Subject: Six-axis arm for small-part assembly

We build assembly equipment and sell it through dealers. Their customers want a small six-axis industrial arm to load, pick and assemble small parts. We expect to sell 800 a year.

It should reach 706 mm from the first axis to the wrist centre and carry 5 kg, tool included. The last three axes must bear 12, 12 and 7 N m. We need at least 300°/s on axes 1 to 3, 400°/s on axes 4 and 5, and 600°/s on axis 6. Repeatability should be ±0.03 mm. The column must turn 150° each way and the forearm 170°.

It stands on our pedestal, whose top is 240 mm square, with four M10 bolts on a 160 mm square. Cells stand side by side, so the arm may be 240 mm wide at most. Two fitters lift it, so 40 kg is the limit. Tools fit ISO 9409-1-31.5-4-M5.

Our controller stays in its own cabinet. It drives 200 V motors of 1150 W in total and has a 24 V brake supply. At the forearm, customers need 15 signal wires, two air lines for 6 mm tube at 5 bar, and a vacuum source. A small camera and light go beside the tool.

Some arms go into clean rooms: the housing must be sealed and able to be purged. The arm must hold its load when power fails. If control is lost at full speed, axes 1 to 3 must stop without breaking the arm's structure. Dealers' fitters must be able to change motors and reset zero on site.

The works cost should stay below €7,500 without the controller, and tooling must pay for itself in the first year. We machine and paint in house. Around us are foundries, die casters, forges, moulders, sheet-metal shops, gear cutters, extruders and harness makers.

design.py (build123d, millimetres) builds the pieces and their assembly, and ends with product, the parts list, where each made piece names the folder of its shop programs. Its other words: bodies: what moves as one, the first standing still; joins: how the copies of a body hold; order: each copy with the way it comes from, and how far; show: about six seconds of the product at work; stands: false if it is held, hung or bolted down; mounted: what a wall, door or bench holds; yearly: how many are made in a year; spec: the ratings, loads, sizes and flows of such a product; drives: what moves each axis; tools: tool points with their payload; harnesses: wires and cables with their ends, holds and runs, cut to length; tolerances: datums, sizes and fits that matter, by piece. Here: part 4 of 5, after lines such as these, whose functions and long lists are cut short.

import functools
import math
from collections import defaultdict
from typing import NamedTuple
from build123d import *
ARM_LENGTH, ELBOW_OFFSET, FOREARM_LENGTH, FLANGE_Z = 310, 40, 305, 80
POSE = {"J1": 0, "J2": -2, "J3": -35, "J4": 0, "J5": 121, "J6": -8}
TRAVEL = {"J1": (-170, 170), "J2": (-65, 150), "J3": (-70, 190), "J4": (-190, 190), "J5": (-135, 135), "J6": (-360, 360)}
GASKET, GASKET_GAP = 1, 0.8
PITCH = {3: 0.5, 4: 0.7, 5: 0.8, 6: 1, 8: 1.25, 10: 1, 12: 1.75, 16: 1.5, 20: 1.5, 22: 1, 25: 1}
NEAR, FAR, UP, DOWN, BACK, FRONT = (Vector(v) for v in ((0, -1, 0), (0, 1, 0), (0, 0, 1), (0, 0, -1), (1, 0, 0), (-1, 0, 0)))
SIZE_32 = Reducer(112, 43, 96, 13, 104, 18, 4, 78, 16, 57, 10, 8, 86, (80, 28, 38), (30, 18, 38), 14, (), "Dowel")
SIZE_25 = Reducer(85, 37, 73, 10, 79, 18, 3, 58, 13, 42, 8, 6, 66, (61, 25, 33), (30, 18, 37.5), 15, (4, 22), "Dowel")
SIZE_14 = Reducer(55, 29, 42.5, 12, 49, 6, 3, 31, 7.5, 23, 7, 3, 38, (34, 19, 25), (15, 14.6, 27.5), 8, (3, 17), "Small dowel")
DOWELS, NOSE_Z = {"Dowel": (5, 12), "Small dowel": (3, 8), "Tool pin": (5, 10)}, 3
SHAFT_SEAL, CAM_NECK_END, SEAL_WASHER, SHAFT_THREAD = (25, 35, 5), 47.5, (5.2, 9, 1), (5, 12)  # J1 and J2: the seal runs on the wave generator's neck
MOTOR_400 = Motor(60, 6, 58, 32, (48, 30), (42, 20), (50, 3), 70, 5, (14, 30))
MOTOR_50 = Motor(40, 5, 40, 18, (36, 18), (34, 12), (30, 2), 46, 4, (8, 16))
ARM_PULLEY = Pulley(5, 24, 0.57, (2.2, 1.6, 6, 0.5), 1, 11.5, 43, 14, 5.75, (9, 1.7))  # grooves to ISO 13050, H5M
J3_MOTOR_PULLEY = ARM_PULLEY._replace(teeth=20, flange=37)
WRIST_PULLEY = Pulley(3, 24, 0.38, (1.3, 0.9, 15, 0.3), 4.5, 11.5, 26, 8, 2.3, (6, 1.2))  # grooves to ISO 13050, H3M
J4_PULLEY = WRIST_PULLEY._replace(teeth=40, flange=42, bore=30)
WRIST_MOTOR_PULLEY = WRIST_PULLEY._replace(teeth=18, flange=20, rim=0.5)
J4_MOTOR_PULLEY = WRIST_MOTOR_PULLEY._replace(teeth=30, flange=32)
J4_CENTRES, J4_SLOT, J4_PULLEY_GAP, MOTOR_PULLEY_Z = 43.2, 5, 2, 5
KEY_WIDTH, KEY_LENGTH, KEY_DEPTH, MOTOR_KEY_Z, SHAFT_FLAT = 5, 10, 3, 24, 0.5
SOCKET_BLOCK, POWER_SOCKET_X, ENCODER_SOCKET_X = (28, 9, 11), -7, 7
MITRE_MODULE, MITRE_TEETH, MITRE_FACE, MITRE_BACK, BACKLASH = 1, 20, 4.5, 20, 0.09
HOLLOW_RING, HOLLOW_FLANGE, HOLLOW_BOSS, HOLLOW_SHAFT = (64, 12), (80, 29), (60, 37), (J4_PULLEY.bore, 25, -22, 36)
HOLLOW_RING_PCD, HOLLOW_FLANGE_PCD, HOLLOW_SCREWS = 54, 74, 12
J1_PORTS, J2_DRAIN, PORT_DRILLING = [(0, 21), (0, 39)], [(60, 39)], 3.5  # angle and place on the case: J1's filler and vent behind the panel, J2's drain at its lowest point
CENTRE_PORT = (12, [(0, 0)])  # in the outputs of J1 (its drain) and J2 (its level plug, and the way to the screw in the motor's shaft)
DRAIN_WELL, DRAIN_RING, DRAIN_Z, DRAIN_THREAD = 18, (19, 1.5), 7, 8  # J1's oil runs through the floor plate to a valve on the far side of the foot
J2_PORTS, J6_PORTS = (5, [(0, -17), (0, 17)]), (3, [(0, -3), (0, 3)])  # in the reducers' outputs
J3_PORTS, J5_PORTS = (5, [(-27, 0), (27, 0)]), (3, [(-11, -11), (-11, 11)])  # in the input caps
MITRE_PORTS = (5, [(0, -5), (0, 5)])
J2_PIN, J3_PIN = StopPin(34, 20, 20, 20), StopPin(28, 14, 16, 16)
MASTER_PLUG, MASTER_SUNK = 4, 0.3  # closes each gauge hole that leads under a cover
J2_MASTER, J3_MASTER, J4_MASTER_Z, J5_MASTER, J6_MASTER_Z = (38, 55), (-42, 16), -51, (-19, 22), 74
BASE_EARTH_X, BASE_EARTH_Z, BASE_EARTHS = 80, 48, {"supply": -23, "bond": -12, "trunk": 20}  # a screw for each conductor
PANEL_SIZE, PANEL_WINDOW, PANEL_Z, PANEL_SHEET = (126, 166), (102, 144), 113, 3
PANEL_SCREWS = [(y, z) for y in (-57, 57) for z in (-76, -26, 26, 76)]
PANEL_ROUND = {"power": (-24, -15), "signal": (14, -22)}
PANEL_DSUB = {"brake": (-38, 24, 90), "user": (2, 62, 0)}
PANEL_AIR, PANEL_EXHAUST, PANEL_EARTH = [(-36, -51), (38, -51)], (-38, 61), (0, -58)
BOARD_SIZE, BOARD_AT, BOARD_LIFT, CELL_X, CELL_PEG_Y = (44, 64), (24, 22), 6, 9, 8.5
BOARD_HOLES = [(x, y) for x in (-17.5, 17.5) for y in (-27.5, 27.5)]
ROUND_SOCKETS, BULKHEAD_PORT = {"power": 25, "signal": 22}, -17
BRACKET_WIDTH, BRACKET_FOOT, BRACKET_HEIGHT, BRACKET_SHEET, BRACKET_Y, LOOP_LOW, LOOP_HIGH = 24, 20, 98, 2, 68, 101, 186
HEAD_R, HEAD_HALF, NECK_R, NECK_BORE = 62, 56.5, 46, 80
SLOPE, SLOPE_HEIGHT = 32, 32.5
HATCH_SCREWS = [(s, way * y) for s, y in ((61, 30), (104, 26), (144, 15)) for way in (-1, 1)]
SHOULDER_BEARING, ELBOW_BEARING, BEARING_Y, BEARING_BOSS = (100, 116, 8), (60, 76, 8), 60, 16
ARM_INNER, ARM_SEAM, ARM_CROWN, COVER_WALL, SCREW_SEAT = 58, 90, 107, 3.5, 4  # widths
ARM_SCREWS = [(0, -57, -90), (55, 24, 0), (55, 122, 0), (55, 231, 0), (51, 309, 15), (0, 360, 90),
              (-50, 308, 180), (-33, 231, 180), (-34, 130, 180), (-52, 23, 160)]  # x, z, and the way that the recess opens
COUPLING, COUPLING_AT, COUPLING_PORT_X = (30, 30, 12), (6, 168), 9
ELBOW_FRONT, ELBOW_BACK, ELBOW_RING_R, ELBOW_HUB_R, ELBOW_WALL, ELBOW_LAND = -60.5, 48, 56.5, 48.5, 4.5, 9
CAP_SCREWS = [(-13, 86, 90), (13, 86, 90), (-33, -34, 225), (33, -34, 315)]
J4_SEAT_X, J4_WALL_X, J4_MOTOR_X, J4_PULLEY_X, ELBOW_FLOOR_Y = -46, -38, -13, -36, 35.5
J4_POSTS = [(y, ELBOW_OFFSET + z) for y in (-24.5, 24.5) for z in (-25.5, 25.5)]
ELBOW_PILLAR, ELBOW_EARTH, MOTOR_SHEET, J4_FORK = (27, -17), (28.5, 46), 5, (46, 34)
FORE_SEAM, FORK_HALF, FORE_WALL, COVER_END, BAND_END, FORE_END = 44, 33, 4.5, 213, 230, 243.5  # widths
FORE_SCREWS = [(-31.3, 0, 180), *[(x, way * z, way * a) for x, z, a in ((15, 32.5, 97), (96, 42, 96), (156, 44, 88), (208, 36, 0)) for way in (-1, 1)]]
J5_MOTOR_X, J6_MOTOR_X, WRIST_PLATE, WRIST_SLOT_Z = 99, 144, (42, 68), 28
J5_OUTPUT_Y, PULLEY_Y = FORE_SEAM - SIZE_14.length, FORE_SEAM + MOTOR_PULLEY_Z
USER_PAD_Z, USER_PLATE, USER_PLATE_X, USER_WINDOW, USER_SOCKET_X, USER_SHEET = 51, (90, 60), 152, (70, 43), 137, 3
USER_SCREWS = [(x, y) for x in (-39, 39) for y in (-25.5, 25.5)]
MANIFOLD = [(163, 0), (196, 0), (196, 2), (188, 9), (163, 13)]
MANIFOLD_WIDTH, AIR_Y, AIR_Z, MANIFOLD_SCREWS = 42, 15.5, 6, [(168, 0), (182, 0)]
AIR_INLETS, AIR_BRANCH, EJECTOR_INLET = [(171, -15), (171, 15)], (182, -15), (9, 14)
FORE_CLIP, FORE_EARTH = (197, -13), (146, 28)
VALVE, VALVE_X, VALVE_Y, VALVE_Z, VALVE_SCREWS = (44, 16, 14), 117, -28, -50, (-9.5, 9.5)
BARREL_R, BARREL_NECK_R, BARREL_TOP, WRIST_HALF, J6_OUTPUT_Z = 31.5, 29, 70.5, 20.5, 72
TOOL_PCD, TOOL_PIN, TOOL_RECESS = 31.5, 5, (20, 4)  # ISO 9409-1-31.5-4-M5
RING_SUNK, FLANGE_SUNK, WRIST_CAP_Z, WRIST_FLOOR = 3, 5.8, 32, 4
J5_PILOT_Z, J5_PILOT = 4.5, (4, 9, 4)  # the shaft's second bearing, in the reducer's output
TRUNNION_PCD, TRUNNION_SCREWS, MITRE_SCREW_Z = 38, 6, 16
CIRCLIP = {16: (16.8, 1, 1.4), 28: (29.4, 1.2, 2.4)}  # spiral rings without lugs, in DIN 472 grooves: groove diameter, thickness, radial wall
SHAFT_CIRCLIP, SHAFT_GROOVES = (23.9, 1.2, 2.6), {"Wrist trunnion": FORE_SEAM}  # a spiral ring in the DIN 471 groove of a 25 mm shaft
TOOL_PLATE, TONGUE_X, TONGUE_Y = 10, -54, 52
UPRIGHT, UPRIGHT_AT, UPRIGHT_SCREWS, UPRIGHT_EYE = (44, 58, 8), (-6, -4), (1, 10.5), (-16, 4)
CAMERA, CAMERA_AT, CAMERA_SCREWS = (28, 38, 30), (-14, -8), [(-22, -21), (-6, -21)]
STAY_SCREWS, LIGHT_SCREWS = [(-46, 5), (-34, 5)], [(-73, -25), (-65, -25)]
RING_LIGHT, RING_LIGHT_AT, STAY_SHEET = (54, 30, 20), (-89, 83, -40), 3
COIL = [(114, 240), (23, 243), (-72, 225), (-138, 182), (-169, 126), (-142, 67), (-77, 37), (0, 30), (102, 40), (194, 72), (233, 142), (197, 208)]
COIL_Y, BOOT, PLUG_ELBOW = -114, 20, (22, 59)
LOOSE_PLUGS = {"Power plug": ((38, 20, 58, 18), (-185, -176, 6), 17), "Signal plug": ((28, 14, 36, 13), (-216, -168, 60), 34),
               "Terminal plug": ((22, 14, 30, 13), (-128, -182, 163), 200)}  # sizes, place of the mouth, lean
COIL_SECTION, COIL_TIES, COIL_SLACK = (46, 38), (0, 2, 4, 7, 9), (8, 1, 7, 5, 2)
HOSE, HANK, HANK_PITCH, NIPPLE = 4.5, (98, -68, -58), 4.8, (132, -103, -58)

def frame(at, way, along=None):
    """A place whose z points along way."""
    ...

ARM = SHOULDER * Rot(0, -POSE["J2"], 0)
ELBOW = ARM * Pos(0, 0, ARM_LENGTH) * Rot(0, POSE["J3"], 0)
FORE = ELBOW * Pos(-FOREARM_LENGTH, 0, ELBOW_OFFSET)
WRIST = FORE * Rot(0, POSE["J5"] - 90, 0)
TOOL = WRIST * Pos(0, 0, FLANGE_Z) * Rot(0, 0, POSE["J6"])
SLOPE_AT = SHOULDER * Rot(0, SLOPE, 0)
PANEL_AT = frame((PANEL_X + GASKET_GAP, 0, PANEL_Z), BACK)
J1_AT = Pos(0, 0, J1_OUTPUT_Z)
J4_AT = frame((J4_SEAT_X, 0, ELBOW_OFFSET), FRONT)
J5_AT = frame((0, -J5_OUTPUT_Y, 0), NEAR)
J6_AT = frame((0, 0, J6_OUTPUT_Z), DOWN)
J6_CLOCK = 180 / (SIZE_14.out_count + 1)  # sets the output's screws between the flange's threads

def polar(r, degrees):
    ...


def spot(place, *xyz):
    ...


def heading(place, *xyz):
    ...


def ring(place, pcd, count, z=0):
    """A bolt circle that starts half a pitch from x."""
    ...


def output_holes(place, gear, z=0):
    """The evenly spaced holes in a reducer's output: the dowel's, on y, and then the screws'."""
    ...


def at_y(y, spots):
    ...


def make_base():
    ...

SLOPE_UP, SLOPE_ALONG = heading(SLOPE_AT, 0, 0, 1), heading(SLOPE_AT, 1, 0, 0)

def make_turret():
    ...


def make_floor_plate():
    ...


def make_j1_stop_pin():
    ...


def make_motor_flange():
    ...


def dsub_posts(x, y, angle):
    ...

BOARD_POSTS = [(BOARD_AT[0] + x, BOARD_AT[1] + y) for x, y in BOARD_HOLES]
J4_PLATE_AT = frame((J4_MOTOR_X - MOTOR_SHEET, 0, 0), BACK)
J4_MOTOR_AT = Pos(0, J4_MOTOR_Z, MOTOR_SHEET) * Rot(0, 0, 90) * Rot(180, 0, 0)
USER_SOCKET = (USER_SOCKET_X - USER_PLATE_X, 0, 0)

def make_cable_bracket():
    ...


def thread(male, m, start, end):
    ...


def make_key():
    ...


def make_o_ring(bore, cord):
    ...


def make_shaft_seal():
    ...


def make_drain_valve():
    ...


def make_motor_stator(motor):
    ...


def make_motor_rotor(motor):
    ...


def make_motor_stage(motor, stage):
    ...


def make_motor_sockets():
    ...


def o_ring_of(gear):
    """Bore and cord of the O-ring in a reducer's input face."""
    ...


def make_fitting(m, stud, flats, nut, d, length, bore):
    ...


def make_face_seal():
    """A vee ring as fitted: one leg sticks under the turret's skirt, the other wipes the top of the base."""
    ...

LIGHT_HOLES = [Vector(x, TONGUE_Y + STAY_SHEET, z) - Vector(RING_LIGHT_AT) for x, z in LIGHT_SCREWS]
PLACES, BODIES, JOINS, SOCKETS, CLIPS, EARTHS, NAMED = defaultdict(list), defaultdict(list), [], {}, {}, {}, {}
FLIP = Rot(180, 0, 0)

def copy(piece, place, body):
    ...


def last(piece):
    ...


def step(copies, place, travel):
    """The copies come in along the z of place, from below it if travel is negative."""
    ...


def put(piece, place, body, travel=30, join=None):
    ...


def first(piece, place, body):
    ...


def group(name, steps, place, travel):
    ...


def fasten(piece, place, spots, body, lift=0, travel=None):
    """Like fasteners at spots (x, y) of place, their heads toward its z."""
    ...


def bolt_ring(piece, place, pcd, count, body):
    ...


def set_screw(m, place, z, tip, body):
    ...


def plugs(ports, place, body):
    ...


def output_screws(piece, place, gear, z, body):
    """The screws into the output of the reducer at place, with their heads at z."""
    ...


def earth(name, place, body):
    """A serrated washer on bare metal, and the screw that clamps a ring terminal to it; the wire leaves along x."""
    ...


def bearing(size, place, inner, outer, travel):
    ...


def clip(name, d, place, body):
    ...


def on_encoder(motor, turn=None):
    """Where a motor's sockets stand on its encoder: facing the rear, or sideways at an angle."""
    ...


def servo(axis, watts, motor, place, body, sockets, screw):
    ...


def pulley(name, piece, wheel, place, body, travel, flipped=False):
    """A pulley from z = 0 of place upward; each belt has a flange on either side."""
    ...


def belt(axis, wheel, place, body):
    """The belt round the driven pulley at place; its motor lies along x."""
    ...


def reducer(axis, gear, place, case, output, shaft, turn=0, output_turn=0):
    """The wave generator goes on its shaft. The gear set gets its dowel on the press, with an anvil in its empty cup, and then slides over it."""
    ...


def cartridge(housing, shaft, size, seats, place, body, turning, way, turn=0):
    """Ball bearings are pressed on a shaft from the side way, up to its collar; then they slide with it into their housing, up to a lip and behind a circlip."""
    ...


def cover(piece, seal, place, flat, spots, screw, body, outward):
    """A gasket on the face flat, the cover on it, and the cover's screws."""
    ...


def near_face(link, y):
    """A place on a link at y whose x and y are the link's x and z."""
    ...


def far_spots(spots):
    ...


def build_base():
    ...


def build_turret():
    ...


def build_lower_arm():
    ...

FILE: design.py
def build_elbow():
    """The J4 belt comes in hanging on the motor's pulley, and is led over the other between the prongs of the plate."""
    j4, wheel, plate = ELBOW * J4_AT, ELBOW * frame((J4_PULLEY_X, 0, ELBOW_OFFSET), BACK), ELBOW * J4_PLATE_AT
    NAMED["J4 input"] = j4
    forearm = [first("Forearm", FORE, "forearm"), put("Cable sleeve", j4, "forearm", -40),
               put("Small dowel", j4 * Pos(HOLLOW_FLANGE_PCD / 2, 0, HOLLOW_FLANGE[1] - 3.5), "forearm", -20, ("Forearm", "press")),
               step([copy("J4 circular spline", j4, "elbow"), copy("J4 flexspline", j4, "forearm"), copy("J4 wave generator", j4, "J4 input")], j4, -80),
               bolt_ring("Cap screw M3x25", j4 * Pos(0, 0, HOLLOW_RING[1]) * FLIP, HOLLOW_FLANGE_PCD, HOLLOW_SCREWS, "forearm"),
               *pulley("J4 pulley", "J4 pulley", J4_PULLEY, wheel, "J4 input", 20)]
    motor = [first("J4 motor plate", plate, "elbow"), *servo("J4", 50, MOTOR_50, plate * J4_MOTOR_AT, "elbow", on_encoder(MOTOR_50, 180), "Cap screw M4x10"),
             *pulley("J4 motor pulley", "J4 motor pulley", J4_MOTOR_PULLEY, plate * J4_MOTOR_AT * Pos(0, 0, MOTOR_SHEET + J4_PULLEY_GAP), "J4 rotor", 20),
             fasten("Standoff M4x55", plate, [ELBOW_PILLAR], "elbow", MOTOR_SHEET, 12)]
    return [*group("forearm", forearm, j4, 60), bolt_ring("Cap screw M3x16", j4 * Pos(0, 0, J4_SEAT_X - J4_WALL_X) * FLIP, HOLLOW_RING_PCD, HOLLOW_SCREWS, "elbow"),
            fasten("Standoff M4x20", plate, J4_POSTS, "elbow", J4_WALL_X - J4_MOTOR_X + MOTOR_SHEET), {"group": "J4 motor", "steps": motor},
            {"put": ["@J4 motor"], "path": [tuple(spot(plate, *move) - plate.position) for move in ((0, 0, 45), (0, -4, 0), (0, 0, 55))]},  # its prongs dip under the housing's rim
            belt("J4", J4_PULLEY, wheel * Rot(0, 0, -90), "elbow"),
            *[s for spots, z in ((J4_POSTS, MOTOR_SHEET), ([ELBOW_PILLAR], MOTOR_SHEET + 55)) for s in (
                fasten("Washer M4", plate, spots, "elbow", z), fasten("Cap screw M4x12" if spots is J4_POSTS else "Cap screw M4x8", plate, spots, "elbow", z + 0.8))],
            *earth("elbow", plate * Pos(*ELBOW_EARTH, MOTOR_SHEET) * Rot(0, 0, -60), "elbow")]


def build_wrist():
    j5, j6, cross = FORE * J5_AT, WRIST * J6_AT, WRIST * frame((0, 0, 0), FAR)
    geared, flange = cross * Rot(0, 0, 180 / MITRE_TEETH), TOOL * Pos(0, 0, -FLANGE_Z)
    output = flange * J6_AT * Rot(0, 0, J6_CLOCK)
    NAMED["J6 cross"] = cross
    tilt = [*cartridge("J5 input cap", "J5 input shaft", 688, (27.5,), j5, "forearm", "J5 input", -1), plugs(J5_PORTS, j5 * Pos(0, 0, WRIST_CAP_Z), "forearm"),
            *reducer("J5", SIZE_14, j5, "forearm", "wrist", "J5 input", 0, 90 - POSE["J5"])]
    tilt.insert(-3, bearing(684, j5 * Pos(0, 0, J5_PILOT_Z + 0.5), "J5 input", "wrist", -10))
    roll = [*cartridge("J6 input cap", "J6 input shaft", 688, (39.5, 27.5), j6, "wrist", "J6 input", -1),
            *reducer("J6", SIZE_14, j6, "wrist", "flange", "J6 input", 0, J6_CLOCK - POSE["J6"]), plugs(J6_PORTS, output * FLIP, "flange"),
            put("Mitre gear", WRIST, "J6 input", -20), set_screw(3, WRIST, MITRE_SCREW_Z, 3 - SHAFT_FLAT, "J6 input")]
    trunnion = [*cartridge("Wrist trunnion", "Cross shaft", 688, (22, 41), cross, "wrist", "J6 cross", 1, 180 / MITRE_TEETH),
                put("Mitre gear", geared, "J6 cross", -20), set_screw(3, geared, MITRE_SCREW_Z, 3 - SHAFT_FLAT, "J6 cross")]
    housing = [first("Wrist housing", WRIST, "wrist"), plugs(MITRE_PORTS, WRIST * frame((0, 0, 0.3 - BARREL_R), DOWN), "wrist")]
    steps = [*group("wrist housing", housing, WRIST, 90), *group("J5 drive", tilt, j5, 40),
             bolt_ring("Cap screw M3x25", j5 * Pos(0, 0, WRIST_CAP_Z), SIZE_14.pcd, SIZE_14.count, "forearm"),
             output_screws("Flange screw M3x10", WRIST * J5_AT, SIZE_14, -WRIST_FLOOR, "wrist"),
             *group("J6 drive", roll, WRIST, 80), put("Wrist gasket", WRIST * Pos(0, 0, BARREL_TOP - 0.1), "wrist", 15), put("Wrist ring", WRIST, "wrist", 25),
             bolt_ring("Cap screw M3x40", WRIST * Pos(0, 0, 77 - RING_SUNK), SIZE_14.pcd, SIZE_14.count, "wrist"),
             put("Tool flange", flange, "flange", 20),
             output_screws("Flange screw M3x8", output, SIZE_14, J6_OUTPUT_Z - FLANGE_Z + FLANGE_SUNK, "flange"),
             *group("wrist trunnion", trunnion, cross, 50), bolt_ring("Cap screw M3x10", cross * Pos(0, 0, 25), TRUNNION_PCD, TRUNNION_SCREWS, "wrist"),
             bearing(6005, cross * Pos(0, 0, FORE_SEAM - 12), "wrist", "forearm", 35),
             put("Shaft circlip", cross * Pos(0, 0, SHAFT_GROOVES["Wrist trunnion"] + 0.05), "wrist", 25, ("Wrist trunnion", "snap")),
             plugs((MASTER_PLUG, far_spots([J5_MASTER])), near_face(FORE, FORE_SEAM - MASTER_SUNK) * FLIP, "forearm"),
             put("Pulley spacer", cross * Pos(0, 0, PULLEY_Y - 3), "J6 cross", 20),
             *pulley("J6 pulley", "Wrist pulley", WRIST_PULLEY, geared * Pos(0, 0, PULLEY_Y), "J6 cross", 15),
             *pulley("J5 pulley", "Wrist pulley", WRIST_PULLEY, j5 * Pos(0, 0, PULLEY_Y - J5_OUTPUT_Y), "J5 input", 15)]
    JOINS.append([last("Bearing 684 inner ring"), last("J5 input shaft"), "press"])
    pillar = FORE * frame((FORE_CLIP[0], FORE_SEAM - 8, FORE_CLIP[1]), NEAR, UP)
    steps += [put("Standoff M4x30", pillar, "forearm", 12), *clip("forearm", 11, pillar * Pos(0, 0, 30), "forearm"),
              *earth("forearm", near_face(FORE, -FORE_SEAM) * Pos(*FORE_EARTH), "forearm"),
              put("Vacuum ejector", EJECTOR_AT, "forearm", 25), fasten("Cap screw M3x20", EJECTOR_AT, [(x, 0) for x in VALVE_SCREWS], "forearm", VALVE[2])]
    for axis, x, way, turn in (("J5", J5_MOTOR_X, NEAR, -90), ("J6", J6_MOTOR_X, FAR, 0)):
        plate = FORE * frame(Vector(x, 0, 0) + way * FORE_SEAM, way)
        motor = [first("Wrist motor plate", plate, "forearm"), *servo(axis, 50, MOTOR_50, plate, "forearm", on_encoder(MOTOR_50, turn), "Cap screw M4x10"),
                 *pulley(f"{axis} motor pulley", "Wrist motor pulley", WRIST_MOTOR_PULLEY, plate * Pos(0, 0, MOTOR_PULLEY_Z), f"{axis} rotor", 15)]
        slots = [(0, -WRIST_SLOT_Z), (0, WRIST_SLOT_Z)]
        steps += [*group(f"{axis} motor", motor, plate, 90), fasten("Washer M4", plate, slots, "forearm", MOTOR_SHEET), fasten("Cap screw M4x12", plate, slots, "forearm", MOTOR_SHEET + 0.8),
                  belt(axis, WRIST_PULLEY, FORE * frame(way * PULLEY_Y, way), "forearm")]
    return steps


USER_AT = FORE * Pos(USER_PLATE_X, 0, USER_PAD_Z + GASKET_GAP)
MANIFOLD_AT = USER_AT * Pos(-USER_PLATE_X, 0, USER_SHEET)
BOARD_PLACE = PANEL_AT * Pos(*BOARD_AT, -BOARD_LIFT) * Rot(0, 180, 0)
EJECTOR_AT, NIPPLE_AT = FORE * Pos(VALVE_X, VALVE_Y, VALVE_Z) * FLIP, FORE * frame(NIPPLE, FRONT) * Pos(0, 0, -12)
DSUBS = {name: PANEL_AT * Pos(x, y, PANEL_SHEET) * Rot(0, 0, angle) for name, (x, y, angle) in PANEL_DSUB.items()} | {"hand": USER_AT * Pos(USER_SOCKET[0], 0, USER_SHEET)}


def dsub(name, piece, body):
    steps = [put(piece, DSUBS[name], body, 15), fasten("Standoff M3x5", DSUBS[name], dsub_posts(0, 0, 0), body, 1)]
    NAMED[name] = last(piece)
    return steps


def build_panels():
    outside = PANEL_AT * Pos(0, 0, PANEL_SHEET)
    panel = [first("Connector panel", PANEL_AT, "base"),
             *[s for name, at in PANEL_ROUND.items() for s in (fasten(f"{name.title()} socket", PANEL_AT, [at], "base", 0, -25), fasten(f"{name.title()} socket nut", outside, [at], "base", 0, 20))],
             *dsub("brake", "D-sub socket", "base"), *dsub("user", "D-sub inlet", "base"),
             fasten("Air bulkhead", outside, PANEL_AIR, "base", 0, 20), fasten("Exhaust port", outside, [PANEL_EXHAUST], "base"),
             *earth("panel", PANEL_AT * frame(PANEL_EARTH, DOWN, FAR), "base"),
             fasten("Nut M4", outside, [PANEL_EARTH], "base"), fasten("Fitting nut", PANEL_AT * FLIP, far_spots([*PANEL_AIR, PANEL_EXHAUST]), "base", 0, 25),
             fasten("Standoff M3x6", PANEL_AT * FLIP, far_spots(BOARD_POSTS), "base"), put("Battery board", BOARD_PLACE, "base", 20),
             fasten("Cap screw M3x6", BOARD_PLACE, BOARD_HOLES, "base", 1.6)]
    manifold = [first("Air manifold", MANIFOLD_AT, "forearm"),
                fasten("Branch fitting", MANIFOLD_AT * FLIP, far_spots([AIR_BRANCH, *AIR_INLETS]), "forearm"),
                fasten("Air fitting", MANIFOLD_AT * frame((MANIFOLD[0][0], 0, AIR_Z), FRONT), [(-AIR_Y, 0), (AIR_Y, 0)], "forearm")]
    user = [first("User plate", USER_AT, "forearm"), *dsub("hand", "D-sub socket", "forearm"), *group("air manifold", manifold, MANIFOLD_AT, 25),
            fasten("Cap screw M3x8", MANIFOLD_AT * FLIP, MANIFOLD_SCREWS, "forearm", USER_SHEET)]
    return [put("User gasket", USER_AT * Pos(0, 0, -0.9), "forearm", 15), *group("user plate", user, USER_AT, 30), fasten("Button screw M3x10", USER_AT, USER_SCREWS, "forearm", USER_SHEET),
            put("Panel gasket", PANEL_AT * Pos(0, 0, -0.9), "base", 15), *group("connector panel", panel, PANEL_AT, 45), fasten("Button screw M4x10", outside, PANEL_SCREWS, "base")]


def build_covers():
    slope = SLOPE_AT * Pos(0, 0, SLOPE_HEIGHT)
    return [*cover("Turret cover", "Turret gasket", slope * Pos(0, 0, GASKET_GAP), slope, HATCH_SCREWS, "Button screw M4x8", "turret", 1),
            *cover("Belt cover", "Arm gasket", ARM, near_face(ARM, -ARM_SEAM), ARM_SCREWS, "Button screw M4x10", "lower arm", 1),
            *cover("Cable cover", "Arm gasket", ARM, near_face(ARM, ARM_SEAM), ARM_SCREWS, "Button screw M4x10", "lower arm", -1),
            *cover("Elbow cap", "Cap gasket", ELBOW, ELBOW * frame((ELBOW_BACK, 0, 0), BACK), CAP_SCREWS, "Button screw M4x10", "elbow", 1),
            *[s for link in (FORE, FORE * FLIP) for s in cover("Forearm cover", "Forearm gasket", link, near_face(link, -FORE_SEAM), FORE_SCREWS, "Button screw M3x10", "forearm", 1)]]


def coil_station(k):
    before, here, after = at_y(COIL_Y, [COIL[(k + shift) % len(COIL)] for shift in (-1, 0, 1)])
    return frame(here, (before - after).normalized(), FAR.cross(after - before))


def build_accessories():
    upright, stay = TOOL * frame((TONGUE_X - UPRIGHT[2], 0, 0), BACK), near_face(TOOL, TONGUE_Y + STAY_SHEET)
    tool = [first("Camera bracket", TOOL, "flange"), put("Centring ring", TOOL, "flange", -15, ("Camera bracket", "press")),
            put("Tool pin", TOOL * Pos(TOOL_PCD / 2, 0, -4.8), "flange", -15, ("Camera bracket", "press")), put("Camera upright", upright, "flange", -15),
            fasten("Cap screw M4x10", upright * FLIP, [(y, -TOOL_PLATE / 2) for y in UPRIGHT_SCREWS], "flange", -4.5),
            put("Camera", upright, "flange", -15), fasten("Button screw M3x12", upright, CAMERA_SCREWS, "flange", UPRIGHT[2]),
            put("Light stay", stay, "flange", -15), fasten("Cap screw M3x8", stay * FLIP, far_spots(STAY_SCREWS), "flange"),
            put("Ring light", TOOL * Pos(*RING_LIGHT_AT), "flange", -25), fasten("Cap screw M3x8", stay, LIGHT_SCREWS, "flange", STAY_SHEET)]
    return [*group("camera bracket", tool, TOOL, 70),
            put("Tool adapter", TOOL * Pos(0, 0, TOOL_PLATE), "flange", 15), bolt_ring("Cap screw M5x25", TOOL * Pos(0, 0, TOOL_PLATE + 9), TOOL_PCD, 4, "flange"),
            *[fasten(f"Round {name} plug", PANEL_AT, [at], "base", 0, 20) for name, at in PANEL_ROUND.items()],
            put("Brake plug", DSUBS["brake"], "base", 15), put("User plug", DSUBS["user"], "base", 15), put("D-sub cap", DSUBS["hand"], "forearm", 15),
            {"put": [copy("Spiral hose", FORE, "forearm")], "in_place": "tied"}, put("Hose nipple", NIPPLE_AT, "forearm", -10, ("Spiral hose", "press")),
            {"put": [copy("Cable tie", coil_station(k) * Pos(0, COIL_SECTION[1] / 2), "base") for k in COIL_TIES], "in_place": "tied"},
            *[put(name, Pos(*at) * Rot(0, lean, 0) * Rot(0, 0, 50), "base", 10) for name, (_, at, lean) in LOOSE_PLUGS.items()]]


ORDER = [*build_base(), *build_turret(), *build_lower_arm(), *build_elbow(), *build_wrist(), *build_panels(), *build_covers(), *build_accessories()]
JOINS += [["Brake plug-1", NAMED["brake"], "press"], ["User plug-1", NAMED["user"], "press"], ["D-sub cap-1", NAMED["hand"], "press"], ["Spiral hose-1", "Vacuum ejector-1", "press"]]


# ================================================================ wiring
# Supply: the controller, in a cabinet of its own, holds the six servo amplifiers and feeds the arm through two cables.
#   Motors    200 V three-phase from one amplifier each: J1, J2 2.8 A (8.5 peak), J3 1.6 A (5.8), J4 to J6 0.8 A (2.4); power cable, power socket, arm harness.
#   Brakes    24 V from one output each, 0.3 A; signal cable, signal socket, and on by way of the brake socket, which takes a release unit.
#   Encoders  5 V, 0.1 A each, and one screened serial pair each; signal cable, signal socket, arm harness. Each screen runs from the encoder to the controller's earth.
#   Back-up   3.6 V, 20 uA each, from the battery board to the encoders.
#   User      15 wires of 0.3 A and two air tubes from the base panel to the forearm; the first tube also feeds the ejector.
#             The tubes are 6 x 4 as far as the lower arm, and 4 x 2.5, the bore of the manifold, where they twist.
#   Earth     power cable to a screw of its own in the base. From a second screw a conductor bonds the panel; from a third an AWG18 trunk
#             runs up the arm, tapped to the turret, arm, elbow, forearm and each motor frame. No terminal takes two conductors.
#   Stop      the controller's stop circuit opens its contactors; without their 24 V the six brakes close.
# No two plugs on the panel fit each other's socket. All panel contacts are crimped on the bench and snap into their shells after threading.
# The branches behind the panel are long enough for it to swing open about its far edge.
# The J1 and J2 motors get short leads on the bench, which are plugged to the arm harness under the turret cover.
# The upper harness, which twists in J3 and J4, is plugged to it under the cable cover. Unplugged there and drawn into the elbow, it lets a new J4 belt pass.
MOTOR_LEADS = {"J1": ("AWG22", 2.8, "saddle"), "J2": ("AWG22", 2.8, "saddle"), "J3": ("AWG24", 1.6, "arm"),
               "J4": ("AWG26", 0.8, "elbow tap"), "J5": ("AWG26", 0.8, "wrist"), "J6": ("AWG26", 0.8, "wrist")}  # size, amps, earth splice
INLINE = {"J1m": ("Micro-Fit 2x3", (112, -13, 12)), "J1e": ("DF11 2x4", (112, -13, 21)), "J2m": ("Micro-Fit 2x4", (112, 3, 12)), "J2e": ("DF11 2x5", (112, 3, 21))}
UPPER_AXES, UPPER_PLUGS = ("J4", "J5", "J6"), {"motors": ("Micro-Fit 2x8", (34, 87, 170), FAR), "encoders": ("DF11 2x11", (-16, 87, 168), FAR), "users": ("DF11 2x8", (10, 98, 168), BACK)}
POWER_CORES = [("U", "red"), ("V", "white"), ("W", "blue"), ("PE", "green-yellow"), ("brake+", "yellow"), ("brake-", "black")]
ENCODER_CORES = [("5V", "red"), ("0V", "black"), ("data+", "blue"), ("data-", "white"), ("screen", "grey"), ("BAT+", "orange"), ("BAT-", "brown")]
ROUND_PINS = {name: [polar(pitch * r, 360 * k / count / r) for r in range(rings, 0, -1) for k in range(count * r)] + [(0, 0)]
              for name, pitch, rings, count in (("power", 4.4, 2, 6), ("signal", 2.8, 3, 7))}
DSUB_PINS = [(2.74 * (k - (count - 1) / 2), y) for count, y in ((8, 1.4), (7, -1.4)) for k in range(count)]
WORLD = Location()


def led(link, *points):
    return [tuple(spot(link, *p)) for p in points]


def end(on, by, place, **more):
    return {"on": on, "by": by, "at": tuple(place.position), "out": tuple(heading(place, 0, 0, 1)), "row": tuple(heading(place, 1, 0, 0)), **more}


def contacts(on, place, pins):
    return end(on, "ferrule", place, pins={str(k): tuple(spot(place, *pin)) for k, pin in enumerate(pins, 1)})


def breakout(link, at, along):
    return {"at": tuple(spot(link, *at)), "along": tuple(heading(link, *along))}


def splice(body, link, at, along):
    return {"by": "splice", "body": body, **breakout(link, at, along)}


def motor_plug(plug):
    on, place = SOCKETS[plug[:2]]
    return end(on, "Micro-Fit 2x3", place * Pos(POWER_SOCKET_X, 0)) if plug[2] == "m" else end(on, "JST GH 7", place * Pos(ENCODER_SOCKET_X, 0))


def inline_plug(plug, way, mates):
    by, at = INLINE[plug]
    return {"by": by, "body": "turret", "at": tuple(spot(SLOPE_AT, *at)), "out": tuple(SLOPE_ALONG * way), "row": tuple(FAR), "mates": mates}


def upper_plugs(way, other):
    """One half of each plug pair under the cable cover, and that side of the hose coupling."""
    ends = {name: {"by": by, "body": "lower arm", "at": tuple(spot(ARM, *at)), "out": tuple(heading(ARM, 0, 0, way)), "row": tuple(heading(ARM, *row)), "mates": f"{other}.{name}"}
            for name, (by, at, row) in UPPER_PLUGS.items()}
    port = PLACES["Hose coupling"][0] * frame((0, -way * COUPLING[1] / 2, COUPLING[2] / 2), NEAR * way)
    return ends | {f"hose{k}": end("Hose coupling-1", "fitting", port * Pos(x, 0)) for k, x in ((1, -COUPLING_PORT_X), (2, COUPLING_PORT_X))}


def earth_rings(*names):
    return {f"{name} earth": end(EARTHS[name][0], "ring M4", EARTHS[name][1] * frame((0, 0, 0.6), BACK, UP)) for name in names}


def dsub_contacts(*names):
    return {name: contacts(NAMED[name], DSUBS[name] * Pos(0, 0, -5) * FLIP, DSUB_PINS) for name in names}


def plug_cores(plug):
    """Pin, net, size, colour and current of each core in a motor's power plug (m) or encoder plug (e)."""
    axis, (gauge, amps, _) = plug[:2], MOTOR_LEADS[plug[:2]]
    cores, currents = (POWER_CORES, (amps, amps, amps, 0, 0.3, 0.3)) if plug[2] == "m" else (ENCODER_CORES, (0.1, 0.1, 0.02, 0.02, 0, 0.001, 0.001))
    return [(pin, net if net[:2] in ("PE", "BA") else f"{axis} {net}", gauge if plug[2] == "m" and pin < 5 else "AWG28", colour, currents[pin - 1])
            for pin, (net, colour) in enumerate(cores, 1)]


def screened_pair(start, finish, cores):
    return {"kind": "2x0.08 twisted screened robot cable", "d": 1.8, "from": start, "to": finish, "cores": cores}


def motor_lead(plug, run):
    cores = plug_cores(plug)
    pair = cores[2:5] if plug[2] == "e" else []
    return {"name": f"{plug} lead", "after": f"@{plug[:2]} drive", "ends": {"motor": motor_plug(plug) | {"keyed": "axis label"}, "hatch": inline_plug(plug, -1, f"Arm.{plug}")},
            "runs": [["motor", *run, "hatch"]],
            "wires": [[net, f"hatch.{pin}", f"motor.{pin}", f"{gauge} {colour} flex PTFE", amps] for pin, net, gauge, colour, amps in cores if pin not in [c[0] for c in pair]],
            "cables": [screened_pair("hatch", "motor", [[net, str(pin), str(pin), colour, amps] for pin, net, _, colour, amps in pair])] * bool(pair)}


def robot_wires():
    """The wires and cables of the arm harness and of the upper harness; each socket's pins are taken in turn."""
    wires, pairs, taken = defaultdict(list), defaultdict(list), defaultdict(int)

    def pin_of(socket):
        taken[socket] += 1
        return f"{socket}.{taken[socket]}"

    for plug in (axis + kind for kind in "em" for axis in MOTOR_LEADS):
        harness = "Upper" if plug[:2] in UPPER_AXES else "Arm"
        for pin, net, gauge, colour, amps in plug_cores(plug):
            if net == "PE":
                pins = [f"{MOTOR_LEADS[plug[:2]][2]}.1"]
            else:
                sockets = ["signal", "brake"] if "brake" in net else ["battery" if "BAT" in net else "power" if plug[2] == "m" else "signal"]
                pins = [pin_of(socket) for socket in sockets + ["motors" if plug[2] == "m" else "encoders"] * (harness == "Upper")]
            for name, start, finish in [*[("Arm", a, b) for a, b in zip(pins, pins[1:])], (harness, pins[-1], f"{plug}.{pin}")]:
                if "data" in net or "screen" in net:
                    (a, i), (b, k) = start.split("."), finish.split(".")
                    pairs[name, a, b, plug].append([net, i, k, colour, amps])
                else:
                    wires[name].append([net, start, finish, f"{gauge} {colour} flex PTFE", amps])
    across_plug = pin_of("motors")
    bonds = {"Arm": [(pin_of("power"), "supply earth.1"), ("bond earth.1", "panel earth.1"), ("trunk earth.1", "saddle.1"), ("saddle.1", "turret earth.1"),
                     ("saddle.1", "arm.1"), ("arm.1", "arm earth.1"), ("arm.1", across_plug)],
             "Upper": [(across_plug, "elbow tap.1"), ("elbow tap.1", "elbow earth.1"), ("elbow tap.1", "wrist.1"), ("wrist.1", "forearm earth.1")]}
    lists = {}
    for name, (a, b), (inlet, outlet), (d, bore) in (("Arm", ("user", "users"), ("air", "hose"), (6, 4)), ("Upper", ("users", "hand"), ("hose", "tool air"), (4, 2.5))):
        wires[name] += [["PE", *pins, "AWG18 green-yellow flex PTFE"] for pins in bonds[name]]
        wires[name] += [[f"user {k}", f"{a}.{k}", f"{b}.{k}", "AWG28 grey flex PTFE", 0.3] for k in range(1, 16)]
        hoses = [{"kind": f"soft PU torsion hose {d}x{bore}", "d": d, "from": f"{inlet}{k}", "to": f"{outlet}{k}"} for k in (1, 2)]
        lists[name] = {"wires": wires[name], "cables": [screened_pair(*ends[1:3], cores) for ends, cores in pairs.items() if ends[0] == name] + hoses}
    return lists


def arm_harness():
    ends = {name: contacts(f"{name.title()} socket-1", PANEL_AT * Pos(*s, -6) * FLIP, ROUND_PINS[name]) for name, s in PANEL_ROUND.items()}
    ends |= dsub_contacts(*PANEL_DSUB) | earth_rings(*BASE_EARTHS, "panel", "turret", "arm") | upper_plugs(-1, "Upper")
    ends |= {plug: inline_plug(plug, 1, f"{plug} lead.hatch") for plug in INLINE} | {plug: motor_plug(plug) for plug in ("J3m", "J3e")}
    ends |= {"battery": {"board": "Battery board-1", "ref": "J1"}, "saddle": splice("turret", WORLD, (28, -22, 262), (-0.8, -0.2, 0.5)),
             "arm": splice("lower arm", ARM, (19, 90, 132), (0.6, 0, 1))}
    ends |= {f"air{k}": end(f"Air bulkhead-{k}", "fitting", PLACES["Air bulkhead"][k - 1] * frame((0, 4.4, BULKHEAD_PORT), FAR)) for k in (1, 2)}
    holds = {"turret": CLIPS["turret"], "arm low": CLIPS["arm low"],
             "bracket": {"tie": "Cable bracket-1", "at": (0, BRACKET_Y - 10.5, LOOP_LOW), "along": tuple(BACK)},
             "neck": {"tie": "Tie mount-1", "at": (0, NECK_R + 12, LOOP_HIGH), "along": tuple(BACK)},
             "panel": breakout(WORLD, (59, 8, 105), (-0.1, 1, 0)), "base": breakout(WORLD, (27.5, 55, LOOP_LOW + 2), (-1, 0.2, -0.2))}
    runs = [["power", 88, (70, -28, 110), (72, -24, 128), (68, -12, 118), "panel"], ["brake", 112, (74, -42, 152), (72, -30, 158), (68, -22, 130), "panel"],
            ["user", 115, (73, -8, 165), (66, -22, 128), "panel"], ["air1", 102, (76, -40, 94), (70, -32, 112), (62, -12, 111), "panel"],
            ["panel earth", 75, (80, -12, 82), (70, -18, 96), "panel"], ["panel", 61, (51, 34, 106), "base"], ["trunk earth", 90, (74, 24, 70), (56, 48, 82), "base"],
            ["supply earth", 80, (72, -28, 74), (60, -20, 96), "panel"], ["bond earth", 75, (72, -16, 74), (63, -14, 96), "panel"],
            ["signal", 122, (68, 24, 96), (62, 36, 116), (56, 46, 134), (44, 54, 124), "base"], ["battery", 105, (62, 40, 130), (54, 49, 148), (44, 56, 128), "base"],
            ["air2", 130, (74, 42, 96), (58, 52, 118), (32, 58, 113), "bracket"], ["base", 28, "bracket"],
            {"via": ["bracket", 380, *[(*polar(59, a), z) for a, z in ((135, LOOP_LOW), (185, LOOP_LOW), (218, 113), (232, 144), (218, 174), (185, LOOP_HIGH), (135, LOOP_HIGH))], "neck"], "cover": "braid"},
            ["neck", 150, (34, 46, 194), (53, 19, 220), (52, -8, 247), "saddle", 70, (-4, -20, 282), "turret"],
            *[["saddle", 62, *led(SLOPE_AT, (126, -8, -8), (144, at[1] + 2, at[2] - 12)), plug] for plug, (_, at) in INLINE.items()],
            ["saddle", 70, *led(SLOPE_AT, (112, 8, -10)), "turret earth"],
            {"via": ["turret", 238, (-50, 42, 312), (-58, 74, 320), *led(ARM, (14, 90, 22), (0, 88, 70)), "arm low"], "cover": "braid"},
            ["arm low", 26, "arm", 38, "motors"], ["arm", 80, *led(ARM, (32, 84, 146), (32, 66, 142)), "J3m"], ["arm low", 78, *led(ARM, (14, 74, 134), (22, 58, 142)), "J3e"],
            ["arm", 75, *led(ARM, (12, 97, 145), (-18, 92, 152)), "arm earth"], ["arm low", 60, "encoders"], ["arm low", 54, "users"], ["arm low", 43.5, "hose1"], ["arm low", 42, "hose2"]]
    return {"name": "Arm", "after": "J6 belt-1", "ends": ends, "holds": holds, "runs": runs, **robot_wires()["Arm"]}

def upper_harness():
    ends = upper_plugs(1, "Arm") | dsub_contacts("hand") | earth_rings("elbow", "forearm") | {axis + kind: motor_plug(axis + kind) for axis in UPPER_AXES for kind in "me"}
    ends |= {"elbow tap": splice("elbow", ELBOW, (30, 34, 24), FRONT), "wrist": splice("forearm", FORE, (182, -0.5, 1), FRONT)}
    ends |= {f"tool air{k}": end(f"Branch fitting-{k + 1}", "fitting", PLACES["Branch fitting"][k] * Pos(0, 0, 14), after="Panel gasket-1") for k in (1, 2)}
    holds = {"arm high": CLIPS["arm high"], "forearm": CLIPS["forearm"], "elbow": {"tie": "Standoff M4x55-1", **breakout(ELBOW, (36, 30.5, -6), BACK)}}
    runs = [["motors", 52, "arm high"], ["encoders", 54, "arm high"], ["users", 48, "arm high"], ["hose1", 35.5, "arm high"], ["hose2", 34.5, "arm high"],
            {"via": ["arm high", 214, *led(ARM, (16, 87, 255), (24, 89, 290), (18, 84, 318), (0, 68, 322), (-8, 52, 310)), *led(ELBOW, (10, 34, -5)), "elbow"], "cover": "braid"},
            {"via": ["elbow", 375, *led(ELBOW, (62, 33, -14), (81, 10, -16), (79, -24, -8), (64, -37, 22), (46, -32, 58), (28, -6, 76), (10, 10, 58), (-20, 0, ELBOW_OFFSET), (-80, 0, ELBOW_OFFSET)), "forearm"], "cover": "braid"},
            ["elbow", 50, *led(ELBOW, (48, 33, 4), (46, 34, 20)), "elbow tap", 62, *led(ELBOW, (6, 35, 18), (-8, 41, 18)), "elbow earth"],
            ["elbow", 70, *led(ELBOW, (56, 24, -22), (61, 6, -31)), "J4m"], ["elbow", 65, *led(ELBOW, (56, 24, -20)), "J4e"], ["forearm", 15, "wrist"],
            ["wrist", 130, *led(FORE, (170, 14, -20), (140, 28, -30), (102, 30, -30)), "J5m"], ["wrist", 115, *led(FORE, (171, 20, -14), (140, 30, -25), (114, 30, -24)), "J5e"],
            ["wrist", 46, *led(FORE, (171, -18, 5)), "J6m"], ["wrist", 48, *led(FORE, (170, -18, -5)), "J6e"], ["wrist", 78, *led(FORE, (168, 0, 25), (146, 0, 31)), "hand"],
            ["wrist", 75, *led(FORE, (174, -28, 20), (170, -44, 26)), "forearm earth"], ["forearm", 59, "tool air1"], ["forearm", 59, "tool air2"]]
    return {"name": "Upper", "after": "J6 belt-1", "ends": ends, "holds": holds, "runs": runs, **robot_wires()["Upper"]}


def lead(name, kind, d, start, finish, run, holds=None, **more):
    return {"name": name, "ends": {"robot": start, "free": finish}, "holds": holds or {}, "runs": [["robot", *run, "free"]], "cables": [{"kind": kind, "d": d, "from": "robot", "to": "free", **more}]}


def coiled(entry, stations, lanes, tail):
    """The run and holds of a cable round the coil; each turn has its lane in the ties."""
    run, holds, since = [], {}, []
    for n, k in enumerate(stations):
        change = max(k % len(COIL) - COIL_TIES[-1], 0) / 3
        place = coil_station(k) * Pos(*(Vector(lanes[k // len(COIL)]) * (1 - change) + Vector(lanes[min(k // len(COIL) + 1, 2)]) * change))
        since.append(tuple(place.position))
        if k % len(COIL) in COIL_TIES:
            tie = COIL_TIES.index(k % len(COIL))
            run += [math.ceil(sum(map(math.dist, since, since[1:]))) + COIL_SLACK[(tie + (stations.step < 0)) % len(COIL_TIES)], *since[1:-1]] if holds else [*entry, *since[:-1]]
            holds[f"tie {n}"] = {"tie": f"Cable tie-{tie + 1}", "at": since[-1], "along": tuple(heading(place, 0, 0, 1))}
            run, since = [*run, f"tie {n}"], since[-1:]
    return [*run, tail, *since[1:]], holds


def outer_leads():
    def boot(plug):
        return end(f"{plug}-1", "mould", PLACES[plug][0] * Pos(0, 0, LOOSE_PLUGS[plug][0][2] + BOOT))

    power, signal = (end(f"Round {name} plug-1", "mould", PLACES[f"Round {name} plug"][0] * frame((0, *PLUG_ELBOW), FAR)) for name in PANEL_ROUND)
    return [lead("Power cable", "ready-made black motor cable, 19 cores", 15, power, boot("Power plug"), *coiled([205, (165, -45, 185), (160, -95, 228)], range(28), [(-15, 8), (-15, 28), (1, 30)], 182), amps=2.8),
            lead("Signal cable", "ready-made grey encoder and brake cable, 18 twisted pairs with foils and drains", 10, signal, boot("Signal plug"), *coiled([245, (160, 0, 180), (168, -75, 240)], range(28), [(-1.5, 5), (9, 5), (15, 32)], 184), amps=0.1),
            lead("User cable", "ready-made black cable, 15 cores", 10, end("User plug-1", "mould", DSUBS["user"] * Pos(0, 0, 36)), boot("Terminal plug"),
                 *coiled([285, (185, -8, 180), (228, -55, 172), (238, -95, 120)], range(33, 5, -1), [(12, 33), (18, 22), (17.5, 11.5)], 222), amps=1),
            lead("Purge tube", "clear PU hose", 4, end("Purge port-1", "fitting", PLACES["Purge port"][0] * Pos(0, 0, 8)), {"by": "open", "at": (188, -96, 72), "out": (0.7, 0.2, 0.7)},
                 [240, (150, -5, 185), (203, -35, 146), (212, -75, 108)])]


def ejector_tube():
    branch = end("Branch fitting-1", "fitting", PLACES["Branch fitting"][0] * Pos(0, 0, 14), after="Panel gasket-1")
    inlet = end("Vacuum ejector-1", "fitting", EJECTOR_AT * frame((EJECTOR_INLET[0] / 2, 0, -EJECTOR_INLET[1]), BACK))
    return lead("Ejector tube", "PU hose 4x2.5", 4, branch, inlet, [128, *led(FORE, (184, -24, 14), (182, -31, -14), (162, -29, -33))]) | {"after": "Vacuum ejector-1"}


LEAD_RUNS = {"J1m": [115, (6, 0, 250), (-3, -8, 290)], "J1e": [135, (8, 0, 250), (-6, -12, 296)],
             "J2m": [135, (-65, 9, 275), (-20, 8, 258), (-3, 4, 286)], "J2e": [150, (-65, -4, 275), (-20, 2, 258), (-4, 8, 292)]}
HARNESSES = [arm_harness(), upper_harness(), *[motor_lead(plug, run) for plug, run in LEAD_RUNS.items()], ejector_tube(), *outer_leads()]


# ================================================================ list of pieces
PAINT = "#c6c9ce paint"
MADE = {  # the foundry supplies the sand castings solution treated and aged, T6
    ("aluminium A356", PAINT): ["Base", "Turret", "Lower arm", "Arm support", "Belt cover", "Cable cover", "Elbow housing", "Elbow cap", "Forearm", "Forearm cover", "Wrist housing"],
    ("aluminium 6061-T6", PAINT): ["Wrist ring", "Air manifold"],
    ("aluminium 5052-H32", PAINT): ["Turret cover"],
    ("aluminium 6061-T6", "aluminium"): ["Motor flange", "J3 input cap", "J5 input cap", "J6 input cap", "Arm pulley", "J3 motor pulley", "J4 pulley", "Wrist pulley", "Camera bracket", "Camera upright"],
    ("aluminium 5052-H32", "#4a4a48 paint"): ["Light stay"],
    ("steel C45", "steel"): ["J3 input shaft", "J5 input shaft", "J6 input shaft", "Cross shaft", "Wrist trunnion", "Bearing spacer", "Pulley spacer"],
    ("steel C45", "nickel"): ["Floor plate", "Tool flange"],
    ("mild steel S235", "zinc steel"): ["Connector panel", "User plate", "J3 motor plate", "J4 motor plate", "Wrist motor plate", "Cable bracket", "J1 stop pin"],
    ("brass C360", "brass"): ["Tool adapter", "Centring ring"],
    ("acetal (POM)", "white plastic"): ["Cable sleeve"],
    ("rubber NBR", "black rubber"): ["Panel gasket", "Turret gasket", "Arm gasket", "Cap gasket", "Forearm gasket", "User gasket", "Wrist gasket"],
    ("FR4", "green plastic"): ["Battery board"],
}
GEARING = {"J1": (32, 80, SIZE_32, 2400), "J2": (32, 100, SIZE_32, 2400), "J3": (25, 80, SIZE_25, 1200),
           "J4": (17, 80, None, 700), "J5": (14, 80, SIZE_14, 320), "J6": (14, 50, SIZE_14, 320)}  # size, ratio, unit, grams
REDUCER_LIMITS = {"J1": ("flat oil bath", 213, 7000), "J2": ("flat oil bath", 233, 7000), "J3": ("flat", 96, 5600),
                  "J4": ("large bore hollow shaft", 43, 7300), "J5": ("high torque cup", 30, 8500), "J6": ("high torque cup", 23, 8500)}  # kind, repeated peak torque, input speed
MOTORS = {400: (1.27, 1.27, 6000, 1700), 200: (0.64, 0.64, 6000, 1300), 50: (0.16, 0.32, 8000, 550)}  # watts: rated torque, brake torque, top speed, grams
BEARINGS = {684: J5_PILOT, 688: (8, 16, 5), 3902: (15, 28, 10), 6005: (25, 47, 12), 100: SHOULDER_BEARING, 60: ELBOW_BEARING}
STUDS = {(3, 5): 4, (3, 6): 3, (4, 20): 8, (4, 30): 7, (4, 55): 5}
STANDARDS = {"Cap screw": "ISO4762", "Earth screw": "ISO4762", "Nut": "ISO4032", "Button screw": "ISO7380", "Flange screw": "ISO7380",
             "Set screw": "ISO4026", "Port plug": "ISO4026", "Washer": "ISO7089"}


def bought(name, finish, material, grams, *threads, **more):
    return {"bought": name, "finish": finish, "material": material, **{key: value for key, value in (("grams", grams), ("threads", threads)) if value}, **more}


def list_pieces():
    pieces = {name: {"folder": name.lower().replace(" ", "_"), "material": material, "finish": finish} for (material, finish), names in MADE.items() for name in names}
    for name in PLACES:
        kind, _, size = name.rpartition(" ")
        if kind in STANDARDS:
            pieces[name] = {"bought": f"{STANDARDS[kind]} {size}", **({"finish": "stainless steel", "material": "stainless steel 304"} if kind == "Button screw" else {})}
    for watts, (torque, brake, speed, grams) in MOTORS.items():
        unit = f"AC servo motor 200 V {watts} W, {torque} N m, {speed} rpm, with 24 V holding brake {brake} N m and 17-bit absolute encoder"
        for part, share, finish in (("stator", 0.5, "black paint"), ("rotor", 0.17, "steel"), ("brake", 0.26, "dark grey paint"), ("encoder", 0.06, "#8c1f1a plastic"), ("sockets", 0.01, "black plastic")):
            pieces[f"Motor {watts} W {part}"] = bought(unit, finish, "PBT-GF30" if "plastic" in finish else "steel", round(grams * share))
    tip = Vector(0, 0, MOTOR_400.shaft[1])
    pieces["Motor 400 W rotor"]["threads"] = [thread(False, SHAFT_THREAD[0], tip, tip + DOWN * SHAFT_THREAD[1])]
    for axis, (size, ratio, gear, grams) in GEARING.items():
        kind, peak, speed = REDUCER_LIMITS[axis]
        unit = f"{kind} strain wave reducer size {size}, {ratio}:1, {peak} N m peak, {speed} rpm, with sealed crossed roller bearing"
        case = [] if gear else [thread(False, 3, p, p + UP * 10) for p in ring(Location(), HOLLOW_RING_PCD, HOLLOW_SCREWS)]
        output = [thread(False, gear.out_screw, p, p + UP * (gear.out_length - 1)) for p in output_holes(Location(), gear)[1:]] if gear else []
        case += [thread(False, 5, (*polar(gear.d / 2, angle), z), (*polar(gear.d / 2 - 6, angle), z)) for angle, z in {"J1": J1_PORTS, "J2": J2_DRAIN}.get(axis, ())]
        output += [thread(False, m, (*s, 0), (*s, gear.out_length)) for ported, (m, spots) in (("J2", J2_PORTS), ("J2", CENTRE_PORT), ("J6", J6_PORTS)) for s in spots if axis == ported]
        cam = [thread(False, gear.set_screw[0], (gear.hub[0] / 2, 0, gear.set_screw[1]), (gear.shaft / 2, 0, gear.set_screw[1]))] if gear and gear.set_screw else []
        for part, share, threads in (("circular spline", 0.6, case), ("flexspline", 0.25, output), ("wave generator", 0.15, cam)):
            pieces[f"{axis} {part}"] = bought(unit, "steel", "steel", round(grams * share), *threads)
        if gear:
            pieces[f"O-ring {o_ring_of(gear)[0]}"] = {"bought": "ORING {}x{}".format(*o_ring_of(gear))}
    for size, (bore, outside, width) in BEARINGS.items():
        for part in ("inner", "outer"):
            kind = {3902: "double-row angular contact", bore: "thin-section"}.get(size)
            special = bought(f"sealed {kind} ball bearing {bore} x {outside} x {width}", "steel", "bearing steel 100Cr6", round(0.65 * bore))
            pieces[f"Bearing {size} {part} ring"] = special if kind else {"bought": f"BEARING {size}"}
    for (m, length), stud in STUDS.items():
        pieces[f"Standoff M{m}x{length}"] = bought(f"hexagon spacer, male and female M{m}, {length} long", "nickel", "steel", None,
                                                   thread(True, m, (0, 0, 0), (0, 0, -stud)), thread(False, m, (0, 0, length), (0, 0, max(0.8, length - 9))))
    pieces |= {f"Circlip {bore}": bought(f"spiral retaining ring without lugs, for the circlip groove of a {bore} mm bore", "blackened steel", "spring steel", None, flexible=True) for bore in CIRCLIP}
    pieces |= {name: bought(f"cushioned P-clip for a {name.split()[-1]} mm bundle", "zinc steel", "steel", 6) for name in PLACES if name.startswith("Cable clip")}
    for (name, m), rating in zip(ROUND_SOCKETS.items(), ("400 V 10 A", "60 V 3 A")):
        kind = f"M{m}, {len(ROUND_PINS[name])} crimp contacts, {rating}"
        pieces[f"{name.title()} socket"] = bought(f"circular panel socket {kind}", "black plastic", "PBT-GF30 V0", 25, thread(True, m, (0, 0, 0), (0, 0, 18)))
        pieces[f"{name.title()} socket nut"] = bought(f"lock nut M{m} x 1", "black plastic", "PA6-GF30", 2, thread(False, m, (0, 0, 0), (0, 0, 4)))
        pieces[f"Round {name} plug"] = bought(f"circular cable plug {kind}, with strain relief", "black plastic", "PBT-GF30 V0", 35, thread(False, m, (0, 0, 8), (0, 0, 18)))
    return pieces | {
        "Earth lock washer": bought("serrated lock washer DIN 6798 A 4.3", "zinc steel", "spring steel", None),
        **{name: {"bought": f"ISO2338 {d}x{length}"} for name, (d, length) in DOWELS.items()},
        "Key": bought("parallel key DIN 6885 A 5 x 5 x 10", "steel", "steel C45", 2),
        "Shaft seal": bought("radial lip seal {} x {} x {}".format(*SHAFT_SEAL), "black rubber", "rubber NBR", 5),
        "Sealing washer": bought("copper sealing ring DIN 7603 A 5 x 9 x 1", "copper", "copper", None),
        "Drain O-ring": {"bought": "ORING {}x{}".format(*DRAIN_RING)},
        "Drain valve": bought("oil drain valve M8 with hose tail", "brass", "brass C360", 11, thread(True, DRAIN_THREAD, (0, 0, 0), (0, 0, -8))),
        "Shaft circlip": bought("spiral retaining ring without lugs, for the circlip groove of a 25 mm shaft", "blackened steel", "spring steel", None, flexible=True),
        **{f"Wave spring {size}": bought(f"gap wave spring for bearing preload in a {d} mm bore, 5 high when free", "blackened steel", "spring steel", None, flexible=True)
           for size, d, _ in (SHOULDER_BEARING, ELBOW_BEARING)},
        "Hose coupling": bought("twin push-in hose coupling, 6 mm to 4 mm", "black plastic", "PBT-GF30", 12),
        "D-sub cap": bought("D-sub 15 metal dust cap", "brass", "steel", 5),
        "J1 face seal": bought("self-adhesive V-lip face seal 160, 4 high when free", "black rubber", "rubber NBR", 8),
        **{name: bought(f"stop bolt M{pin.m} x {PITCH[pin.m]}, 10.9, with a {pin.m + 2} mm head moulded over with urethane to {pin.d} x {pin.length}", "black rubber", "TPU", grams,
                        thread(True, pin.m, (0, 0, 0), (0, 0, -pin.stud))) for name, pin, grams in (("J2 stop pin", J2_PIN, 115), ("Stop pin", J3_PIN, 54))},
        "Tie mount": bought("screw-on cable tie saddle", "black plastic", "PA6", None),
        **{name: bought(f"timing pulley HTD 3M, {wheel.teeth} teeth, two flanges, bore 8", "aluminium", "aluminium 6061-T6", None,
                        thread(False, 3, (wheel.flange / 2, 0, wheel.screw_z), (wheel.bore / 2, 0, wheel.screw_z)))
           for name, wheel in (("J4 motor pulley", J4_MOTOR_PULLEY), ("Wrist motor pulley", WRIST_MOTOR_PULLEY))},
        "J3 belt": bought("timing belt HTD 5M, 470 long, 9 wide", "black rubber", "rubber CR", 18),
        "J4 belt": bought("timing belt HTD 3M, 192 long, 6 wide", "black rubber", "rubber CR", 3),
        "J5 belt": bought("timing belt HTD 3M, 261 long, 6 wide", "black rubber", "rubber CR", 4),
        "J6 belt": bought("timing belt HTD 3M, 351 long, 6 wide", "black rubber", "rubber CR", 5),
        "Mitre gear": bought("hardened mitre gear, module 1, 20 teeth, bore 6", "blackened steel", "steel", 17, thread(False, 3, (8, 0, MITRE_SCREW_Z), (3, 0, MITRE_SCREW_Z))),
        "D-sub socket": bought("D-sub 15 panel shell with female crimp contacts", "nickel", "steel", 9),
        "D-sub inlet": bought("D-sub 15 panel shell with male crimp contacts", "nickel", "steel", 9),
        "Brake plug": bought("D-sub 15 male blanking plug in a metal hood", "nickel", "zinc", 55),
        "User plug": bought("D-sub 15 female plug in a plastic hood", "#55565c plastic", "ABS", 22),
        "Air bulkhead": bought("bulkhead push-in elbow M10 x 1 for 6 mm tube", "brass", "brass C360", 16, thread(True, 10, (0, 0, 0), (0, 0, -13))),
        "Fitting nut": bought("lock nut M10 x 1", "brass", "brass C360", 2, thread(False, 10, (0, 0, 0), (0, 0, 3))),
        "Exhaust port": bought("cleanroom exhaust port M10 x 1", "brass", "brass C360", 20, thread(True, 10, (0, 0, 0), (0, 0, -6))),
        "Purge port": bought("push-in fitting M5 for 4 mm tube", "brass", "brass C360", 4, thread(True, 5, (0, 0, 0), (0, 0, -4))),
        "Air fitting": bought("self-sealing push-in fitting M5 for 6 mm tube", "nickel", "brass C360", 5, thread(True, 5, (0, 0, 0), (0, 0, -4))),
        "Branch fitting": bought("push-in fitting M5 for 4 mm tube", "nickel", "brass C360", 4, thread(True, 5, (0, 0, 0), (0, 0, -4))),
        "Power plug": bought("rectangular motor cable plug in a metal hood", "nickel", "zinc", 110),
        "Signal plug": bought("half-pitch signal plug in a metal hood", "nickel", "zinc", 40),
        "Terminal plug": bought("16-way cable plug", "#a9adb0 plastic", "PA6", 10),
        "Hose nipple": bought("push-in hose nipple", "nickel", "brass C360", 3),
        "Spiral hose": bought("preformed spiral vacuum hose", "#55565a rubber", "TPU", 10, tube=HOSE),
        "Cable tie": bought("cable tie 4.6 x 200", "black plastic", "PA6", None, flexible=True),
        "Vacuum ejector": bought("vacuum ejector", "#3c3c40 plastic", "PBT-GF30", 18),
        "Camera": bought("miniature camera", "#2c2c33 paint", "aluminium 6061-T6", 55, *[thread(False, 3, (*s, 0), (*s, -6)) for s in CAMERA_SCREWS]),
        "Ring light": bought("ring light", "#2c2c33 paint", "aluminium 6061-T6", 45, *[thread(False, 3, p, p + FAR * 7) for p in LIGHT_HOLES]),
    }


# ================================================================ joints and drives
AXES = {"J1": ("base", "turret", J1_AT), "J2": ("turret", "lower arm", near_face(ARM, 0)), "J3": ("lower arm", "elbow", ELBOW * frame((0, 0, 0), FAR)),
        "J4": ("elbow", "forearm", ELBOW * J4_AT), "J5": ("forearm", "wrist", FORE * frame((0, 0, 0), FAR)), "J6": ("wrist", "flange", TOOL)}
RATINGS = {"J1": (400, 160, 376), "J2": (400, 220, 350), "J3": (200, 90, 375), "J4": (50, 27, 450), "J5": (50, 23, 450), "J6": (50, 12, 720)}  # watts, peak, speed
EFFICIENCY, STAGE_EFFICIENCY = 0.75, 0.98  # of a reducer, and of a belt or mitre pair
FIRST_STAGES = {"J3": [ARM_PULLEY.teeth / J3_MOTOR_PULLEY.teeth], "J4": [J4_PULLEY.teeth / J4_MOTOR_PULLEY.teeth], "J5": [WRIST_PULLEY.teeth / WRIST_MOTOR_PULLEY.teeth], "J6": [WRIST_PULLEY.teeth / WRIST_MOTOR_PULLEY.teeth, 1]}
WRIST_MOMENTS = {"J4": 12, "J5": 12, "J6": 7}  # allowed loads


def rated_torque(axis):
    return round(MOTORS[RATINGS[axis][0]][0] * math.prod(ratio * STAGE_EFFICIENCY for ratio in FIRST_STAGES.get(axis, ())) * GEARING[axis][1] * EFFICIENCY, 1)


def hinge(name, on, moves, place, **more):
    return {"name": name, "type": "hinge", "on": on, "moves": moves, "at": tuple(place.position), "axis": tuple(heading(place, 0, 0, 1)), **more}


def list_joints():
    """The ranges are those of the bare arm. With the camera and its light on, J6 turns all round while J5 is within 70 degrees of straight;
    the cell's program keeps them clear of the forearm at a steeper tilt, and the hank of hose clear of the lower arm."""
    joints = [hinge(axis, *link, range=[end - POSE[axis] for end in TRAVEL[axis]]) for axis, link in AXES.items()]
    couples = []
    for axis, (on, moves, place) in AXES.items():
        cam, carrier = f"{axis} {'rotor' if axis in ('J1', 'J2') else 'input'}", moves if axis == "J1" else on
        sense = round(heading(place, 0, 0, 1).dot(heading(NAMED[cam], 0, 0, 1))) * (1 if axis == "J1" else -1)
        joints.append(hinge(cam, carrier, cam, NAMED[cam]))
        couples.append({"follows": cam, "drive": axis, "ratio": sense * GEARING[axis][1], "between": [f"{axis} wave generator-1", f"{axis} flexspline-1"], "unit": True})
    joints += [hinge(name, on, name, NAMED[name]) for name, on in (("J3 rotor", "lower arm"), ("J4 rotor", "elbow"), ("J5 rotor", "forearm"), ("J6 cross", "wrist"), ("J6 rotor", "forearm"))]
    couples += [{"follows": "J6 cross", "drive": "J6 input", "ratio": 1, "between": ["Mitre gear-2", "Mitre gear-1"]}]
    # The J6 belt passes J5, so its cross shaft also turns once for each turn of J5; the couple leaves that out
    couples += [{"follows": f"{axis} rotor", "drive": shaft, "between": [NAMED[f"{axis} motor pulley"], NAMED[f"{axis} pulley"]], "belt": f"{axis} belt-1"}
                for axis, shaft in (("J3", "J3 input"), ("J4", "J4 input"), ("J5", "J5 input"), ("J6", "J6 cross"))]
    return {"joints": joints, "couples": couples}


def copies(piece, shape):
    return [place * shape for place in PLACES[piece]]


if __name__ == "__main__":
    assembly = Compound(children=[
        *copies("Base", make_base()),  # Base
        *copies("Floor plate", make_floor_plate()),  # Floor plate
        *copies("Cable bracket", make_cable_bracket()),  # Cable bracket
        *copies("Drain valve", make_drain_valve()),  # Drain valve
        *copies("Drain O-ring", make_o_ring(*DRAIN_RING)),  # Drain O-ring
        *copies("J1 stop pin", make_j1_stop_pin()),  # J1 stop pin
        *copies("Purge port", make_fitting(5, 4, 10, 3, 9, 8, 2.5)),  # Purge port
        *copies("Turret", make_turret()),  # Turret
        *copies("J1 face seal", make_face_seal()),  # J1 face seal
        *copies("Motor flange", make_motor_flange()),  # Motor flange
        *copies("Shaft seal", make_shaft_seal()),  # Shaft seal
        *copies("Motor 400 W stator", make_motor_stator(MOTOR_400)),  # Motor 400 W stator
        *copies("Motor 400 W brake", make_motor_stage(MOTOR_400, 0)),  # Motor 400 W brake
        *copies("Motor 400 W encoder", make_motor_stage(MOTOR_400, 1)),  # Motor 400 W encoder
        *copies("Motor 400 W sockets", make_motor_sockets()),  # Motor 400 W sockets
        *copies("Motor 400 W rotor", make_motor_rotor(MOTOR_400)),  # Motor 400 W rotor
        *copies("Key", make_key()),  # Key
